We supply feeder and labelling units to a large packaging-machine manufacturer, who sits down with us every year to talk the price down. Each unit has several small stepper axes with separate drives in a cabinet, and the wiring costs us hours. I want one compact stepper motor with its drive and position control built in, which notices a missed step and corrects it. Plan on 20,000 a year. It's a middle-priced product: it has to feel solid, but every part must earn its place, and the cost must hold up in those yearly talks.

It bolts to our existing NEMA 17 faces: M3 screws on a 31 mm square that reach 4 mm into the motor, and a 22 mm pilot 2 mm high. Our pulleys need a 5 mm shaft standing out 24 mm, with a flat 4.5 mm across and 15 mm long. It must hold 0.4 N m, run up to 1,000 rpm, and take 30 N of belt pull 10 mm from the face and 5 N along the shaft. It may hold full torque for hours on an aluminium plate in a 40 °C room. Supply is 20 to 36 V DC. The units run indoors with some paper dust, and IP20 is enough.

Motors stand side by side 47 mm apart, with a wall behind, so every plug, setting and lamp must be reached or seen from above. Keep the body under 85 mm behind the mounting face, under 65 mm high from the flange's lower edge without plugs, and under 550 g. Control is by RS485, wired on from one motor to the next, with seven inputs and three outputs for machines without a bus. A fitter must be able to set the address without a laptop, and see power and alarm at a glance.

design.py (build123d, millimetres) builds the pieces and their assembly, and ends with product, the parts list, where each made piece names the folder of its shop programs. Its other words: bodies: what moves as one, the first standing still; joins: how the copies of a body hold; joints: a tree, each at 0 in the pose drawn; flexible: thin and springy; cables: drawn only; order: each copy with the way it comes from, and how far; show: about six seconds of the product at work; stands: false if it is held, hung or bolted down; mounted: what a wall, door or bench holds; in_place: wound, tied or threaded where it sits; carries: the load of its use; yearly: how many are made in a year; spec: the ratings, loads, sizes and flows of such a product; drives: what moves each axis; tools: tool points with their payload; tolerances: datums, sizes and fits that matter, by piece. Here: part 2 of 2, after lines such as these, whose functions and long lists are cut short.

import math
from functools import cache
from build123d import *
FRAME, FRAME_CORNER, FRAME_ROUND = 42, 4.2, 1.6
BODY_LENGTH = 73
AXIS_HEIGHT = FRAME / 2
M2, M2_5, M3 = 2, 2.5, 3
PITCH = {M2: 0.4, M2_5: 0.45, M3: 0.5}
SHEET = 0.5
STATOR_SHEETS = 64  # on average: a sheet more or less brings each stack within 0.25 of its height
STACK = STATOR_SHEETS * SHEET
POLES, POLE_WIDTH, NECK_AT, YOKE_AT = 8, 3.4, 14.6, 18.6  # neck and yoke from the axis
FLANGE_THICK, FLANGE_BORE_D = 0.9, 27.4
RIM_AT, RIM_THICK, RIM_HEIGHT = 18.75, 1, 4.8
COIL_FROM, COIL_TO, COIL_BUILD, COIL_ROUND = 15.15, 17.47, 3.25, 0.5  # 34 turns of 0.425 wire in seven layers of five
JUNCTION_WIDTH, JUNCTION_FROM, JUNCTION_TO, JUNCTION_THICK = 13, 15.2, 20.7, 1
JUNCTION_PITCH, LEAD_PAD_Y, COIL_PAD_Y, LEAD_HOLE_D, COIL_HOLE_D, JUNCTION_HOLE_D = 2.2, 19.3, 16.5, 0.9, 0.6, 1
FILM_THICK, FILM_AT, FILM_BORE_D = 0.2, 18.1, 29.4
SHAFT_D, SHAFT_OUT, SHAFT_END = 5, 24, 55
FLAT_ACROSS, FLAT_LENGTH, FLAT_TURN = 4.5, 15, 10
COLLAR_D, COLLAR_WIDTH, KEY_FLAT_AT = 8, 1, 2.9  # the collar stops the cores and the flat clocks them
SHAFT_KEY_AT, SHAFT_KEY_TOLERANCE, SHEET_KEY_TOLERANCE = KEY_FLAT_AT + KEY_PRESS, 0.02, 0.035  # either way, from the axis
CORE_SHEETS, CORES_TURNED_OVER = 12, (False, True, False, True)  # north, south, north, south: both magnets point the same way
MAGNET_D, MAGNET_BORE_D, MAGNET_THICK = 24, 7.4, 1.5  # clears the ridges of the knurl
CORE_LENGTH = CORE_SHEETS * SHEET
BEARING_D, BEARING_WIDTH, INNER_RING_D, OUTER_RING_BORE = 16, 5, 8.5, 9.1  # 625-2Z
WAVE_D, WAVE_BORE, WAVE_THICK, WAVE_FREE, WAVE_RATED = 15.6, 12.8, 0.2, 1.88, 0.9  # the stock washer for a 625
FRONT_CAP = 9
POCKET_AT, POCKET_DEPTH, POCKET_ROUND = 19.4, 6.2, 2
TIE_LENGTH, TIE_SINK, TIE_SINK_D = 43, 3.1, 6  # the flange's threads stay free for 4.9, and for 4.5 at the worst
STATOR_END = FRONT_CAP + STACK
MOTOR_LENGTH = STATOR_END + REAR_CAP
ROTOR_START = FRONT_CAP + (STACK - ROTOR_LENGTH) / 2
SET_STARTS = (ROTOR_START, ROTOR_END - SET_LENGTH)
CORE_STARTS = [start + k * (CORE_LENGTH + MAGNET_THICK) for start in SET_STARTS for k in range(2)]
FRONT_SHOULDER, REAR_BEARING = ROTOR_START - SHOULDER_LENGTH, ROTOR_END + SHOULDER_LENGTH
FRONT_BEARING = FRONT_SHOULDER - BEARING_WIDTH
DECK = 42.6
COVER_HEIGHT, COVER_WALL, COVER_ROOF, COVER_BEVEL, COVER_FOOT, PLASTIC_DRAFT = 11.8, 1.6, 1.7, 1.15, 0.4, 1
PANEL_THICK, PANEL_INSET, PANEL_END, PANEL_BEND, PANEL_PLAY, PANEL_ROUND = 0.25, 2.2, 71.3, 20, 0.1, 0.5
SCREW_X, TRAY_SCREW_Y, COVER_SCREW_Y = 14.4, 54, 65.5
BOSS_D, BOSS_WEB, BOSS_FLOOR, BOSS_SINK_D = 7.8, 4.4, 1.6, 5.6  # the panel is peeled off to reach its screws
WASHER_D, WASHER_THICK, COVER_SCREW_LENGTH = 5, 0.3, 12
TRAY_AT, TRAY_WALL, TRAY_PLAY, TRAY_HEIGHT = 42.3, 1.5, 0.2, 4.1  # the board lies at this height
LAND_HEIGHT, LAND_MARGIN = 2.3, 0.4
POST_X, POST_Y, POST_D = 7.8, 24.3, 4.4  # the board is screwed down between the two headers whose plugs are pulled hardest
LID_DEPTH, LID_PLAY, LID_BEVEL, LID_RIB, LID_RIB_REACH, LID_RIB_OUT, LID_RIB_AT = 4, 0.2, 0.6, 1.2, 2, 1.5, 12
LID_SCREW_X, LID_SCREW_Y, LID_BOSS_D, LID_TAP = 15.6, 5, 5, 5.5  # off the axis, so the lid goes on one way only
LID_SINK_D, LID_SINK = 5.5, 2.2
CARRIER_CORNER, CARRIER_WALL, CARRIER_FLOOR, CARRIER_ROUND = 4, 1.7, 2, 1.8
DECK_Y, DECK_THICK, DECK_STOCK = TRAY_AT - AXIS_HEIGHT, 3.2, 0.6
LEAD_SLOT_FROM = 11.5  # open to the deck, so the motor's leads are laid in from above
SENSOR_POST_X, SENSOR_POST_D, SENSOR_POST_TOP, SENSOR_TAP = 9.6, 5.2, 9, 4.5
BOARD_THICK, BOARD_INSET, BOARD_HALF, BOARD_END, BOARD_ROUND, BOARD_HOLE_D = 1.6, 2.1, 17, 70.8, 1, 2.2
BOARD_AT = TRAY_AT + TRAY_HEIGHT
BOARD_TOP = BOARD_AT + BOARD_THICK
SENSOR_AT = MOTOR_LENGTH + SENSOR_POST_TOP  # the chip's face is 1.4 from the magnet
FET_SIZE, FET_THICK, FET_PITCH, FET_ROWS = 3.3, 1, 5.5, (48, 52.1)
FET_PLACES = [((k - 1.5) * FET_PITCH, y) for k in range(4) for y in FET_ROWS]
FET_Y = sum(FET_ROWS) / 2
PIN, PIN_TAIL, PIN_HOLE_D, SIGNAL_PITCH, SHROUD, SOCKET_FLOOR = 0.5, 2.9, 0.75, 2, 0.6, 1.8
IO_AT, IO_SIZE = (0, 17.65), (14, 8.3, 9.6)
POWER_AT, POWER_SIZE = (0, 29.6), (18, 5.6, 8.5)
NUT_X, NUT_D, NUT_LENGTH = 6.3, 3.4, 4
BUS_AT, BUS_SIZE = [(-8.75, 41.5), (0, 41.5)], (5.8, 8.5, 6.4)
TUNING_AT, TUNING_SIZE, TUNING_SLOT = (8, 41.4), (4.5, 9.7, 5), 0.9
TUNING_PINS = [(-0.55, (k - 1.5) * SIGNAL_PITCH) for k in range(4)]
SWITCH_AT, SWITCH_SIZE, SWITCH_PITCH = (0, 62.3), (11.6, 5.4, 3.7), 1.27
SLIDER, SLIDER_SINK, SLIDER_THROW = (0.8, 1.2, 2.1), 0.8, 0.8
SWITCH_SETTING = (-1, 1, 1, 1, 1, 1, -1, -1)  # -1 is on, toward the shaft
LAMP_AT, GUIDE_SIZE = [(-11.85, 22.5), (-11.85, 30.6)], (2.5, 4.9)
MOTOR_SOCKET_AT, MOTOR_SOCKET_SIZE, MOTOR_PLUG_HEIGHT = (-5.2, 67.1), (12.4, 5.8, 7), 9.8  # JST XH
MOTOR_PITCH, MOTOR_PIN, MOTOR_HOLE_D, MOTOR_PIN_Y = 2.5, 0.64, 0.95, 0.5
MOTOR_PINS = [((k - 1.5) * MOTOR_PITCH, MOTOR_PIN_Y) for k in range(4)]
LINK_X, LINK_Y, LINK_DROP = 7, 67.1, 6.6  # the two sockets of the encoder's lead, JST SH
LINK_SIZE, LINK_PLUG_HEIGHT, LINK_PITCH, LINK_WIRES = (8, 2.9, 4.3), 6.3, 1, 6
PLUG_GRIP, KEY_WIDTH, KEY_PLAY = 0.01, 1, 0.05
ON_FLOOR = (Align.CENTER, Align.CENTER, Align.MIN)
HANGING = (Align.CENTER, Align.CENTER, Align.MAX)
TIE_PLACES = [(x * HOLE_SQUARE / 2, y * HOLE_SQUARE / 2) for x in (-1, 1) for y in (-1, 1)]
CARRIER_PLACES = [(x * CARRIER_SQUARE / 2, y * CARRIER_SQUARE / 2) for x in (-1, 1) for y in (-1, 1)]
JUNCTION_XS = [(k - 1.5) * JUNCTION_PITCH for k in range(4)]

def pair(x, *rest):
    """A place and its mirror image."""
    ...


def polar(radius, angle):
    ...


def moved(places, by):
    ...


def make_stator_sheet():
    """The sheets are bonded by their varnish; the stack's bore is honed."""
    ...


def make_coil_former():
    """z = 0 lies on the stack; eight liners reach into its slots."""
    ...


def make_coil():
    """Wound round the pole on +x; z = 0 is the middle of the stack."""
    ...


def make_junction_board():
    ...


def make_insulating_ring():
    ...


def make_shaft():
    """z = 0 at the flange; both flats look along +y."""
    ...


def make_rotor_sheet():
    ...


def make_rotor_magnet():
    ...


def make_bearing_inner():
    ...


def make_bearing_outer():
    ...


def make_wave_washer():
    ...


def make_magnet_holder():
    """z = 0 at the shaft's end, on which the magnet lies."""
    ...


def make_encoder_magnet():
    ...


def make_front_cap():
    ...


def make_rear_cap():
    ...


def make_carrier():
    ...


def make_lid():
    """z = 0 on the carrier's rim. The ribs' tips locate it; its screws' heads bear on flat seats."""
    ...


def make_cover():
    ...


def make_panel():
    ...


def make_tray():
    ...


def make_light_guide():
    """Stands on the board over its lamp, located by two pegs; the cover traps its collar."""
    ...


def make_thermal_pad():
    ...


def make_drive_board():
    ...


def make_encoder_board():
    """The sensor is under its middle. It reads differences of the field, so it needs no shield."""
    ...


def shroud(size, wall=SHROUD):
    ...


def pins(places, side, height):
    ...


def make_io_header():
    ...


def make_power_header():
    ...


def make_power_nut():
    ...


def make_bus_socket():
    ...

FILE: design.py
def make_tuning_socket():
    with BuildPart() as socket:
        add(shroud(TUNING_SIZE))
        with Locations((TUNING_PINS[0][0], 0, SOCKET_FLOOR)):
            Box(TUNING_SLOT, FRAME, FRAME, align=ON_FLOOR, mode=Mode.SUBTRACT)
        add(pins(TUNING_PINS, PIN, TUNING_SIZE[2] - SHROUD))
    return socket.part


def make_switch_bank():
    with BuildPart() as bank:
        Box(*SWITCH_SIZE, align=ON_FLOOR)
        with Locations((0, 0, SWITCH_SIZE[2])):
            with GridLocations(SWITCH_PITCH, 0, len(SWITCH_SETTING), 1):
                Box(SLIDER[0], SLIDER[1] + 2 * SLIDER_THROW, SLIDER_SINK, align=HANGING, mode=Mode.SUBTRACT)
    return bank.part


def make_switch_slider():
    with BuildPart() as slider:
        Box(*SLIDER, align=ON_FLOOR)
    return slider.part


def make_transistor():
    with BuildPart() as case:
        Box(FET_SIZE, FET_SIZE, FET_THICK, align=HANGING)
    return case.part


def keyed_socket(size):
    """A shroud with two keyways in one wall."""
    with BuildPart() as socket:
        add(shroud(size))
        with Locations(*pair(size[0] / 4, size[1] / 2, SOCKET_FLOOR)):
            Box(KEY_WIDTH, 2 * SHROUD, size[2], align=ON_FLOOR, mode=Mode.SUBTRACT)
    return socket.part


def keyed_plug(size, height):
    """Drawn as it sits in its socket."""
    wall = SHROUD - PLUG_GRIP
    with BuildPart() as plug:
        with Locations((0, 0, SOCKET_FLOOR)):
            Box(size[0] - 2 * wall, size[1] - 2 * wall, height - SOCKET_FLOOR, align=ON_FLOOR)
            with Locations(*pair(size[0] / 4, size[1] / 2 - wall)):
                Box(KEY_WIDTH - 2 * KEY_PLAY, wall, size[2] - SOCKET_FLOOR, align=ON_FLOOR)
        with Locations((0, 0, height)):
            Box(size[0], size[1] - 2 * wall, KEY_WIDTH, align=HANGING)
    return plug.part


def make_motor_socket():
    with BuildPart() as socket:
        add(keyed_socket(MOTOR_SOCKET_SIZE))
        add(pins(MOTOR_PINS, MOTOR_PIN, MOTOR_SOCKET_SIZE[2] - 2 * SHROUD))
    return socket.part


def make_motor_plug():
    with BuildPart() as plug:
        add(keyed_plug(MOTOR_SOCKET_SIZE, MOTOR_PLUG_HEIGHT))
        with Locations(*MOTOR_PINS):
            Box(MOTOR_PIN, MOTOR_PIN, MOTOR_SOCKET_SIZE[2], align=ON_FLOOR, mode=Mode.SUBTRACT)
    return plug.part


def make_link_socket():
    return keyed_socket(LINK_SIZE)


def make_link_plug():
    return keyed_plug(LINK_SIZE, LINK_PLUG_HEIGHT)


def cross_recess(size, top):
    with BuildPart() as recess:
        with BuildSketch(Plane.XY.offset(top)):
            Rectangle(size, size / 5)
            Rectangle(size / 5, size)
        extrude(amount=-0.4 * size)
    return recess.part


def pan_screw(size, length):
    """ISO 7045; the M3 has the low head of ISO 7048, which stays under the carrier."""
    head_d, head = {M2: (4, 1.6), M2_5: (5, 2.1), M3: (5.5, 2)}[size]
    with BuildPart() as screw:
        Cylinder(head_d / 2, head, align=ON_FLOOR)
        fillet(screw.edges().group_by(Axis.Z)[-1], head / 2)
        Cylinder(size / 2, length, align=HANGING)
        chamfer(screw.edges().group_by(Axis.Z)[0], 0.12 * size)
        add(cross_recess(size, head), mode=Mode.SUBTRACT)
    return screw.part


def make_tie_screw():
    return pan_screw(M3, TIE_LENGTH)


def make_carrier_screw():
    return pan_screw(M2_5, 6)


def make_board_screw():
    return pan_screw(M2, 5)


def make_tray_screw():
    return pan_screw(M2, 10)


def make_cover_screw():
    """ISO 10644, with a captive washer that spreads its load on the plastic; z = 0 under the washer."""
    with BuildPart() as screw:
        Cylinder(WASHER_D / 2, WASHER_THICK, align=ON_FLOOR)
        with Locations((0, 0, WASHER_THICK)):
            add(pan_screw(M2, COVER_SCREW_LENGTH))
    return screw.part


def make_lid_screw():
    return pan_screw(M2_5, 6)


# ---------------------------------------------------------------- assembly
MOTOR = Location(Plane(origin=(0, 0, AXIS_HEIGHT), x_dir=(-1, 0, 0), z_dir=(0, 1, 0)))
FORWARD = Rot(0, 180, 0)  # also hangs a part under the drive board
ROTOR = MOTOR * Rot(0, 0, FLAT_TURN)
JUNCTION_AT = STATOR_END + RIM_HEIGHT
SENSOR_SOCKET_Y = SENSOR_AT + BOARD_THICK + LINK_SIZE[1] / 2
SENSOR_SOCKET = Pos(LINK_X, SENSOR_SOCKET_Y, AXIS_HEIGHT - LINK_DROP + LINK_SIZE[2] / 2) * FORWARD
DRIVE_SOCKET = Pos(LINK_X, LINK_Y, BOARD_AT) * FORWARD
MOTOR_SOCKET = Pos(*MOTOR_SOCKET_AT, BOARD_AT) * FORWARD

if __name__ == "__main__":
    stator_sheet, rotor_sheet, former, coil = make_stator_sheet(), make_rotor_sheet(), make_coil_former(), make_coil()
    rotor_magnet, inner_ring, outer_ring, tray_screw = make_rotor_magnet(), make_bearing_inner(), make_bearing_outer(), make_tray_screw()
    tie_screw, carrier_screw, board_screw, cover_screw, lid_screw = make_tie_screw(), make_carrier_screw(), make_board_screw(), make_cover_screw(), make_lid_screw()
    guide, nut, bus_socket, slider, transistor = make_light_guide(), make_power_nut(), make_bus_socket(), make_switch_slider(), make_transistor()
    link_socket, link_plug = make_link_socket(), make_link_plug()
    rotor_sheets = [Pos(0, 0, start + (k + over) * SHEET) * Rot(0, 180 * over, 0) for start, over in zip(CORE_STARTS, CORES_TURNED_OVER) for k in range(CORE_SHEETS)]
    sliders = [(SWITCH_AT[0] + (k - 3.5) * SWITCH_PITCH, SWITCH_AT[1] + way * SLIDER_THROW) for k, way in enumerate(SWITCH_SETTING)]
    assembly = Compound(children=[
        MOTOR * Pos(0, 0, FRONT_CAP) * FORWARD * make_front_cap(),  # Front cap-1
        *[MOTOR * Pos(0, 0, FRONT_CAP + k * SHEET) * stator_sheet for k in range(STATOR_SHEETS)],  # Stator sheet
        MOTOR * Pos(0, 0, FRONT_CAP) * FORWARD * former,  # Coil former-1
        MOTOR * Pos(0, 0, STATOR_END) * former,  # Coil former-2
        *[MOTOR * Pos(0, 0, FRONT_CAP + STACK / 2) * Rot(0, 0, 90 + k * 360 / POLES) * coil for k in range(POLES)],  # Coil
        MOTOR * Pos(0, 0, JUNCTION_AT) * make_junction_board(),  # Junction board-1
        MOTOR * Pos(0, 0, STATOR_END + POCKET_DEPTH - FILM_THICK) * make_insulating_ring(),  # Insulating ring-1
        MOTOR * Pos(0, 0, STATOR_END) * make_rear_cap(),  # Rear cap-1
        *[MOTOR * Pos(x, y, MOTOR_LENGTH - TIE_SINK) * tie_screw for x, y in TIE_PLACES],  # Tie screw
        ROTOR * make_shaft(),  # Shaft-1
        *[ROTOR * place * rotor_sheet for place in rotor_sheets],  # Rotor sheet
        *[ROTOR * Pos(0, 0, start + CORE_LENGTH) * rotor_magnet for start in SET_STARTS],  # Rotor magnet
        *[ROTOR * Pos(0, 0, z) * inner_ring for z in (FRONT_BEARING, REAR_BEARING)],  # Bearing inner ring
        *[MOTOR * Pos(0, 0, z) * outer_ring for z in (FRONT_BEARING, REAR_BEARING)],  # Bearing outer ring
        MOTOR * Pos(0, 0, REAR_BEARING + BEARING_WIDTH) * make_wave_washer(),  # Wave washer-1
        ROTOR * Pos(0, 0, SHAFT_END) * make_magnet_holder(),  # Magnet holder-1
        ROTOR * Pos(0, 0, SHAFT_END) * make_encoder_magnet(),  # Encoder magnet-1
        MOTOR * Pos(0, 0, MOTOR_LENGTH) * make_carrier(),  # Carrier-1
        *[MOTOR * Pos(x, y, MOTOR_LENGTH + CARRIER_FLOOR) * carrier_screw for x, y in CARRIER_PLACES],  # Carrier screw
        MOTOR * Pos(0, 0, SENSOR_AT) * make_encoder_board(),  # Encoder board-1
        *[MOTOR * Pos(*at) * board_screw for at in pair(SENSOR_POST_X, 0, SENSOR_AT + BOARD_THICK)],  # Board screw
        Pos(0, 0, TRAY_AT) * make_tray(),  # Tray-1
        Pos(0, FET_Y, TRAY_AT + LAND_HEIGHT) * make_thermal_pad(),  # Thermal pad-1
        Pos(0, 0, BOARD_AT) * make_drive_board(),  # Drive board-1
        *[Pos(*at) * board_screw for at in pair(POST_X, POST_Y, BOARD_TOP)],  # Board screw
        *[Pos(*at) * tray_screw for at in pair(SCREW_X, TRAY_SCREW_Y, BOARD_TOP)],  # Tray screw
        *[Pos(x, y, BOARD_AT) * transistor for x, y in FET_PLACES],  # Bridge transistor
        Pos(*IO_AT, BOARD_TOP) * make_io_header(),  # IO header-1
        Pos(*POWER_AT, BOARD_TOP) * make_power_header(),  # Power header-1
        *[Pos(x, y, BOARD_TOP + POWER_SIZE[2]) * nut for x, y in moved(pair(NUT_X, 0), POWER_AT)],  # Power header nut
        *[Pos(*at, BOARD_TOP) * bus_socket for at in BUS_AT],  # Bus socket
        Pos(*TUNING_AT, BOARD_TOP) * make_tuning_socket(),  # Tuning socket-1
        Pos(*SWITCH_AT, BOARD_TOP) * make_switch_bank(),  # Switch bank-1
        *[Pos(x, y, BOARD_TOP + SWITCH_SIZE[2] - SLIDER_SINK) * slider for x, y in sliders],  # Switch slider
        *[Pos(*at, BOARD_TOP) * guide for at in LAMP_AT],  # Light guide
        MOTOR_SOCKET * make_motor_socket(),  # Motor socket-1
        MOTOR_SOCKET * make_motor_plug(),  # Motor plug-1
        *[place * link_socket for place in (SENSOR_SOCKET, DRIVE_SOCKET)],  # Link socket
        *[place * link_plug for place in (SENSOR_SOCKET, DRIVE_SOCKET)],  # Link plug
        Pos(0, 0, DECK) * make_cover(),  # Cover-1
        *[Pos(*at) * cover_screw for at in pair(SCREW_X, COVER_SCREW_Y, BOARD_TOP + BOSS_FLOOR)],  # Cover screw
        Pos(0, 0, DECK + COVER_HEIGHT - PANEL_THICK) * make_panel(),  # Panel-1
        MOTOR * Pos(0, 0, BODY_LENGTH - LID_DEPTH) * make_lid(),  # Lid-1
        *[MOTOR * Pos(*at) * lid_screw for at in pair(LID_SCREW_X, LID_SCREW_Y, BODY_LENGTH - LID_SINK)],  # Lid screw
    ])


# ---------------------------------------------------------------- product
def copies(name, count, first=1):
    return [f"{name}-{k}" for k in range(first, first + count)]


def thread(size, start, end):
    return {"male": False, "d": size, "pitch": PITCH[size], "from": list(start), "to": list(end)}


def put(names, way, travel):
    return {"put": [names] if isinstance(names, str) else names, "from": way, "travel": travel}


def stacked(sheets):
    return [{"put": sheets[:1]}] + [put(name, BACK, 3) for name in sheets[1:]]


def winding_wire(*stations):
    """A wire over the coils' rear ends, by (radius, angle from the top), in rising angles; it rises to the junction board's pads."""
    through = []
    for radius, angle in stations:
        z, x = polar(radius, angle)
        y = JUNCTION_AT if (radius, angle) in COIL_PADS else STATOR_END + FLANGE_THICK + COIL_BUILD + WINDING_WIRE_D / 2
        through.append(["frame", [x, y, AXIS_HEIGHT + z], [z / radius, 0, -x / radius]])
    return {"d": WINDING_WIRE_D, "finish": "copper", "through": through}


def crossover(radius, start):
    """From one coil to the next of its phase."""
    return winding_wire((radius, start + COIL_EXIT), (radius, start + 360 / POLES), (radius, start + 720 / POLES - COIL_EXIT))


BACK, FRONT, UP, DOWN = [0, 1, 0], [0, -1, 0], [0, 0, 1], [0, 0, -1]
STATOR_STACK = copies("Stator sheet", STATOR_SHEETS)
CORE_STACKS = [copies("Rotor sheet", CORE_SHEETS, 1 + c * CORE_SHEETS) for c in range(len(CORE_STARTS))]
ROTOR_SETS = [[*CORE_STACKS[2 * k], magnet, *CORE_STACKS[2 * k + 1]] for k, magnet in enumerate(copies("Rotor magnet", len(SET_STARTS)))]
TRANSISTORS = copies("Bridge transistor", len(FET_PLACES))
SIGNAL_PORTS = ["IO header-1", "Bus socket-1", "Bus socket-2", "Tuning socket-1"]
ON_TOP = SIGNAL_PORTS + ["Power header-1", "Switch bank-1"]
UNDERNEATH = TRANSISTORS + ["Motor socket-1", "Link socket-2"]

# Supply rails
#   VM    20 to 36 V from the power header through a 5 A fuse and a transistor that blocks a reversed supply, 2 A at most on average
#         and 4.3 A in the chopper's pulses; the machine's stop button cuts it, and input 1 is the enable
#   12 V  from a step-down converter on the drive board, 0.08 A: four gate drivers and the second converter
#   3.3 V from that second step-down converter, 0.11 A: controller, transceivers, optocouplers, lamps and encoder
# Motor: phases A and B, 2 A (3 A at the peak), each from a bridge of four transistors with a 20 milliohm shunt, by the motor plug and four
#   leads of 0.25 mm2 to the junction board, and from there through four coils in series, wound in alternating senses.
#   The closed loop gives only the current that the load asks. A thermistor by the bridges, which share the motor's heat, cuts it back from 80 C.
# Encoder: 3.3 V, ground and four SPI lines by the six wires of the link.
# Outputs: three, isolated and clamped, 30 V and 0.1 A each. There is no brake and no fan; output 1 can work the relay of a brake outside.
PHASE_LEAD_D, LINK_WIRE_D, WINDING_WIRE_D = 1.15, 0.7, 0.46
# Both leads hang in a loop behind the encoder board, so that their plugs come out at the back
PHASE_LOOP, PHASE_LOOP_Y, PHASE_LOOP_Z, LINK_LOOP = 3.6, 66.15, 29.8, 2.5
PHASE_A_AT, PHASE_B_AT, COIL_EXIT = 15.8, 17.3, 4
COIL_PADS = [(math.hypot(x, COIL_PAD_Y), math.degrees(math.atan2(x, COIL_PAD_Y))) for x in JUNCTION_XS]
WINDING = [*[crossover(radius, first + 90 * k) for radius, first in ((PHASE_A_AT, 0), (PHASE_B_AT, 45)) for k in range(3)],
           winding_wire((PHASE_A_AT, COIL_EXIT - 90), (PHASE_A_AT, -45), COIL_PADS[0]), winding_wire(COIL_PADS[1], (COIL_PADS[1][0], COIL_EXIT)),
           winding_wire((PHASE_B_AT, COIL_EXIT - 45), (PHASE_B_AT, -2 * COIL_EXIT), COIL_PADS[2]), winding_wire(COIL_PADS[3], (PHASE_B_AT, 45 - COIL_EXIT))]
PHASE_LEADS = [{"d": PHASE_LEAD_D, "finish": f"{colour} plastic", "through": [
    ["frame", [x, JUNCTION_AT + JUNCTION_THICK, AXIS_HEIGHT + LEAD_PAD_Y], BACK],
    ["frame", [x, MOTOR_LENGTH + CARRIER_FLOOR / 2, AXIS_HEIGHT + (LEAD_SLOT_FROM + DECK_Y) / 2], [0, 1, -0.6]],
    ["frame", [(x + 2 * pin_x) / 3, PHASE_LOOP_Y - 2 * PHASE_LOOP, PHASE_LOOP_Z + PHASE_LOOP], [-0.7, 1, -0.2]],
    ["frame", [pin_x, PHASE_LOOP_Y - PHASE_LOOP, PHASE_LOOP_Z], DOWN],
    ["frame", [pin_x, PHASE_LOOP_Y, PHASE_LOOP_Z - PHASE_LOOP], BACK],
    ["frame", [pin_x, PHASE_LOOP_Y + PHASE_LOOP, PHASE_LOOP_Z], UP],
    ["frame", [pin_x, pin_y, BOARD_AT - MOTOR_PLUG_HEIGHT], UP]]}
    for x, (pin_x, pin_y), colour in zip(JUNCTION_XS, moved(MOTOR_PINS, MOTOR_SOCKET_AT), ("black", "green", "red", "blue"))]
LINK_LEAD = [{"d": LINK_WIRE_D, "finish": f"{colour} plastic", "through": [
    ["frame", [x, SENSOR_SOCKET_Y, SENSOR_SOCKET.position.Z - LINK_PLUG_HEIGHT], DOWN],
    ["frame", [x, SENSOR_SOCKET_Y + LINK_LOOP, SENSOR_SOCKET.position.Z - LINK_PLUG_HEIGHT - LINK_LOOP], BACK],
    ["frame", [x, SENSOR_SOCKET_Y + 2 * LINK_LOOP, SENSOR_SOCKET.position.Z - LINK_PLUG_HEIGHT], UP],
    ["frame", [x, LINK_Y, BOARD_AT - LINK_PLUG_HEIGHT], UP]]}
    for k, colour in enumerate(("red", "white", "yellow", "green", "blue", "black")) for x in [LINK_X + (k - (LINK_WIRES - 1) / 2) * LINK_PITCH]]

product = {
    "name": "Integrated closed-loop stepper actuator, NEMA 17, 0.4 N m, RS485",
    "yearly": 20000,
    "pieces": {
        # The front cap is painted black all over but for its turned faces, which stay bright
        "Front cap": {"folder": "front_cap", "material": "aluminium A380", "finish": "aluminium", "inside": "black paint",
                      "threads": [thread(M3, (x, y, FRONT_CAP), (x, y, 0)) for x, y in TIE_PLACES]},
        "Rear cap": {"folder": "rear_cap", "material": "aluminium A380", "finish": "black paint"},
        "Stator sheet": {"folder": "stator_sheet", "material": "electrical steel M400-50A", "finish": "#3a383d paint"},  # painted outside as a stack
        "Coil former": {"folder": "coil_former", "material": "PA6-GF30", "finish": "white plastic"},
        "Coil": {"bought": "enamelled copper winding wire 0.425, class B, 34 turns", "material": "copper", "finish": "copper", "grams": 3.9},
        "Junction board": {"folder": "junction_board", "material": "FR4", "finish": "green"},
        "Insulating ring": {"folder": "insulating_ring", "material": "PET", "finish": "clear"},
        # Every screw has a nylon locking patch
        "Tie screw": {"bought": f"motor tie screw, cheese head, cross recess, M3 x {TIE_LENGTH}, up to 0.3 short", "material": "steel", "finish": "zinc steel", "grams": 2.7,
                      "threads": [{**thread(M3, (0, 0, -TIE_LENGTH / 2), (0, 0, -TIE_LENGTH)), "male": True}]},
        "Shaft": {"folder": "shaft", "material": "stainless steel 303", "finish": "stainless steel"},
        "Rotor sheet": {"folder": "rotor_sheet", "material": "electrical steel M400-50A", "finish": "steel"},
        "Rotor magnet": {"bought": f"ring magnet {MAGNET_D} x {MAGNET_BORE_D} x {MAGNET_THICK}, oriented along, delivered unmagnetised, neodymium N38SH",
                         "material": "neodymium magnet", "finish": "nickel", "grams": 4.6},
        "Bearing inner ring": {"bought": "BEARING 625"},
        "Bearing outer ring": {"bought": "BEARING 625"},
        "Wave washer": {"bought": f"wave spring washer for bearing 625, {WAVE_D} x {WAVE_BORE} x {WAVE_THICK}, {WAVE_FREE} high, 20 N at {WAVE_RATED}",
                        "material": "spring steel", "finish": "bright steel", "grams": 0.098, "flexible": True},
        "Magnet holder": {"folder": "magnet_holder", "material": "brass C360", "finish": "brass"},
        "Encoder magnet": {"bought": "disc magnet 6 x 2.5, magnetised across, neodymium N35H", "material": "neodymium magnet", "finish": "nickel", "grams": 0.53},
        "Carrier": {"folder": "carrier", "material": "aluminium A380", "finish": "black paint"},
        "Carrier screw": {"bought": "ISO7045 M2.5x6"},
        "Encoder board": {"folder": "encoder_board", "material": "FR4", "finish": "green"},
        "Board screw": {"bought": "ISO7045 M2x5"},
        "Tray": {"folder": "tray", "material": "aluminium A380", "finish": "black paint"},
        "Tray screw": {"bought": "ISO7045 M2x10"},
        "Thermal pad": {"folder": "thermal_pad", "material": "silicone", "finish": "#7fa6c9 rubber"},
        "Drive board": {"folder": "drive_board", "material": "FR4", "finish": "green"},
        "Bridge transistor": {"bought": "MOSFET CSD18543Q3A, 60 V 12 A, 3.3 x 3.3, 0.1 W", "material": "epoxy and copper", "finish": "black plastic", "grams": 0.03},
        "IO header": {"bought": "shrouded header JST B12B-PUDSS, 2 x 6 pins, 2 mm, 3 A", "material": "nylon, tinned brass", "finish": "#e4e6c8 plastic", "grams": 0.9},
        "Power header": {"bought": "pluggable terminal header, 2 poles, 3.81 mm, upright, threaded flanges, 8 A", "material": "nylon, tinned brass", "finish": "#9a9da8 plastic", "grams": 1.2},
        "Power header nut": {"bought": "pluggable terminal header, 2 poles, 3.81 mm, upright, threaded flanges, 8 A", "material": "brass", "finish": "brass", "grams": 0.2},
        "Bus socket": {"bought": "latching header, 2 x 2 pins, 2 mm, 3 A", "material": "nylon, tinned brass", "finish": "#f1ecdc plastic", "grams": 0.35},
        "Tuning socket": {"bought": "low shrouded header, 4 pins, 2 mm, 2 A", "material": "nylon, tinned brass", "finish": "white plastic", "grams": 0.2},
        "Switch bank": {"bought": "DIP switch, 8 ways, 1.27 mm, 24 V 25 mA", "material": "PPS, gilt bronze", "finish": "black plastic", "grams": 0.35},
        "Switch slider": {"bought": "DIP switch, 8 ways, 1.27 mm, 24 V 25 mA", "material": "nylon", "finish": "white plastic", "grams": 0.003},
        "Light guide": {"folder": "light_guide", "material": "PC", "finish": "#85858f plastic"},  # smoky and translucent
        "Motor socket": {"bought": "header JST B4B-XH-A, 4 pins, 2.5 mm, 3 A", "material": "nylon, tinned brass", "finish": "white plastic", "grams": 0.4},
        "Motor plug": {"bought": "plug JST XHP-4 with crimped contacts, 3 A", "material": "nylon, tinned bronze", "finish": "white plastic", "grams": 0.45},
        "Link socket": {"bought": "header JST SH, 6 pins, 1 mm, 1 A", "material": "nylon, tinned brass", "finish": "#f1ecdc plastic", "grams": 0.12},
        "Link plug": {"bought": "plug JST SHR-06V with crimped contacts, 1 A", "material": "nylon, tinned bronze", "finish": "white plastic", "grams": 0.08},
        "Cover": {"folder": "cover", "material": "PC-ABS V0", "finish": "#24252d plastic"},
        "Cover screw": {"bought": f"pan head screw with captive washer, cross recess, M2 x {COVER_SCREW_LENGTH}", "material": "steel", "finish": "zinc steel", "grams": 0.45,
                        "threads": [{**thread(M2, (0, 0, -WASHER_THICK), (0, 0, WASHER_THICK - COVER_SCREW_LENGTH)), "male": True}]},
        "Panel": {"folder": "panel", "material": "PC", "finish": "#3b3a46 plastic"},
        "Lid": {"folder": "lid", "material": "PC-ABS V0", "finish": "#24252d plastic"},
        "Lid screw": {"bought": "ISO7045 M2.5x6", "finish": "blackened steel"},
    },
    "bodies": {"frame": ["Front cap-1"],
               "rotor": ["Shaft-1", *ROTOR_SETS[0], *ROTOR_SETS[1], *copies("Bearing inner ring", 2), "Magnet holder-1", "Encoder magnet-1"]},
    "joins": [
        *[[a, b, "glue"] for stack in (STATOR_STACK, *ROTOR_SETS) for a, b in zip(stack, stack[1:])],
        *[[name, "Shaft-1", "press"] for core in CORE_STACKS for name in core],
        *[[name, "Shaft-1", "press"] for name in copies("Bearing inner ring", 2)],
        *[[name, former, "tie"] for name in copies("Coil", POLES) for former in copies("Coil former", 2)],
        ["Junction board-1", "Coil former-2", "glue"], ["Insulating ring-1", "Rear cap-1", "glue"],
        ["Magnet holder-1", "Shaft-1", "glue"], ["Encoder magnet-1", "Magnet holder-1", "glue"],
        *[[name, "Drive board-1", "solder"] for name in ON_TOP + UNDERNEATH], ["Link socket-1", "Encoder board-1", "solder"],
        # The plugs hold by the friction of their contacts and by small locking ramps
        ["Motor plug-1", "Motor socket-1", "press"], ["Link plug-1", "Link socket-1", "press"], ["Link plug-2", "Link socket-2", "press"],
        ["Thermal pad-1", "Tray-1", "glue"], ["Cover-1", "Tray-1", "snap"], ["Panel-1", "Cover-1", "glue"],  # pad and panel are self-adhesive
    ],
    # The two flats set the half tooth between north and south cores
    "tolerances": {"Shaft": {"features": [{"at": [0, SHAFT_KEY_AT, ROTOR_START + CORE_LENGTH], "place": SHAFT_KEY_TOLERANCE}]},
                   "Rotor sheet": {"features": [{"at": [0, KEY_FLAT_AT, SHEET / 2], "place": SHEET_KEY_TOLERANCE}]}},
    "joints": [{"name": "shaft", "type": "hinge", "on": "frame", "moves": "rotor", "at": [0, FRONT_BEARING + BEARING_WIDTH / 2, AXIS_HEIGHT], "axis": FRONT}],
    "drives": [{"joint": "shaft", "by": ["Stator sheet-6", "Rotor sheet-3"], "rated": 0.4, "peak": 0.4, "speed": 6000, "brake": False}],
    "tools": [{"on": "Shaft-1", "at": [0, -10, AXIS_HEIGHT], "payload_kg": 3}],
    "cables": WINDING + PHASE_LEADS + LINK_LEAD,

    "order": [
        {"group": "stator", "steps": [
            *stacked(STATOR_STACK), put("Coil former-1", FRONT, 19), put("Coil former-2", BACK, 19),
            {"put": copies("Coil", POLES), "in_place": "wound"}, put("Junction board-1", BACK, 5)]},
        *[{"group": f"core {c + 1}", "steps": stacked(core)} for c, core in enumerate(CORE_STACKS)],
        {"group": "rotor", "steps": [
            {"put": ["Shaft-1"]},
            *[put(name, FRONT, 50) for name in ("@core 2", "Rotor magnet-1", "@core 1")],
            *[put(name, BACK, 31) for name in ("@core 3", "Rotor magnet-2", "@core 4")],  # then the teeth are ground true to the journals
            put(["Bearing inner ring-1", "Bearing outer ring-1"], FRONT, 34), put(["Bearing inner ring-2", "Bearing outer ring-2"], BACK, 15)]},
        {"group": "rear cap", "steps": [{"put": ["Rear cap-1"]}, put("Insulating ring-1", FRONT, 10)]},
        {"group": "encoder magnet", "steps": [{"put": ["Magnet holder-1"]}, put("Encoder magnet-1", BACK, 5)]},
        {"group": "encoder", "steps": [{"put": ["Encoder board-1"]}, put("Link socket-1", BACK, 5), put("Link plug-1", DOWN, 6)]},
        {"group": "drive", "steps": [
            {"put": ["Drive board-1"]}, put(UNDERNEATH, DOWN, 6), put(["Switch bank-1", *copies("Switch slider", len(SWITCH_SETTING))], UP, 6),
            put(["Power header-1", *copies("Power header nut", 2)], UP, 6), put(SIGNAL_PORTS, UP, 6)]},
        # The rotor goes in unmagnetised, so nothing pulls it against the bore; the closed motor is magnetised by one axial pulse before it gets the encoder's magnet
        {"put": ["Front cap-1"]}, put("@stator", BACK, 10), put("@rotor", BACK, 74), put("Wave washer-1", BACK, 10), put("@rear cap", BACK, 18),
        put(copies("Tie screw", 4), BACK, 50), put("@encoder magnet", BACK, 6),
        # The motor's leads stand up out of the rear cap's notch while the carrier goes on, and are then laid down into its slot
        put("Carrier-1", BACK, 12), put(copies("Carrier screw", 4), BACK, 28), put("@encoder", BACK, 16), put(copies("Board screw", 2), BACK, 18),
        put("Tray-1", UP, 8), put("Thermal pad-1", UP, 8), put("@drive", UP, 14), put(copies("Board screw", 2, 3) + copies("Tray screw", 2), UP, 16),
        put(copies("Light guide", 2), UP, 12), put("Cover-1", UP, 17), put(copies("Cover screw", 2), UP, 19), put("Panel-1", UP, 6),
        {"put": ["Motor plug-1", "Link plug-2"], "path": [[0, 0, -6], [0, 8, 0]]}, put("Lid-1", BACK, 5), put(copies("Lid screw", 2), BACK, 10),
    ],
    "show": [{"move": {"shaft": 90}, "seconds": 0.8}, {"move": {"shaft": 180}, "seconds": 0.8}, {"move": {"shaft": 900}, "seconds": 2.2}, {"move": {"shaft": 0}, "seconds": 2.2}],
    "carries": [{"on": ["Shaft-1"], "newtons": 30}],
    "stands": False, "mounted": ["Front cap-1"],
    "spec": {"size": [FRAME, BODY_LENGTH + SHAFT_OUT, None], "grams": 470, "mates": [["Front cap-1", "NEMA 17"]], "volts": 24, "ip": 20,
             "loads": [{"on": "Shaft-1", "newtons": 30, "way": DOWN, "at": [0, -10, AXIS_HEIGHT]}, {"joint": "shaft", "newton_metres": 0.4}]},
}
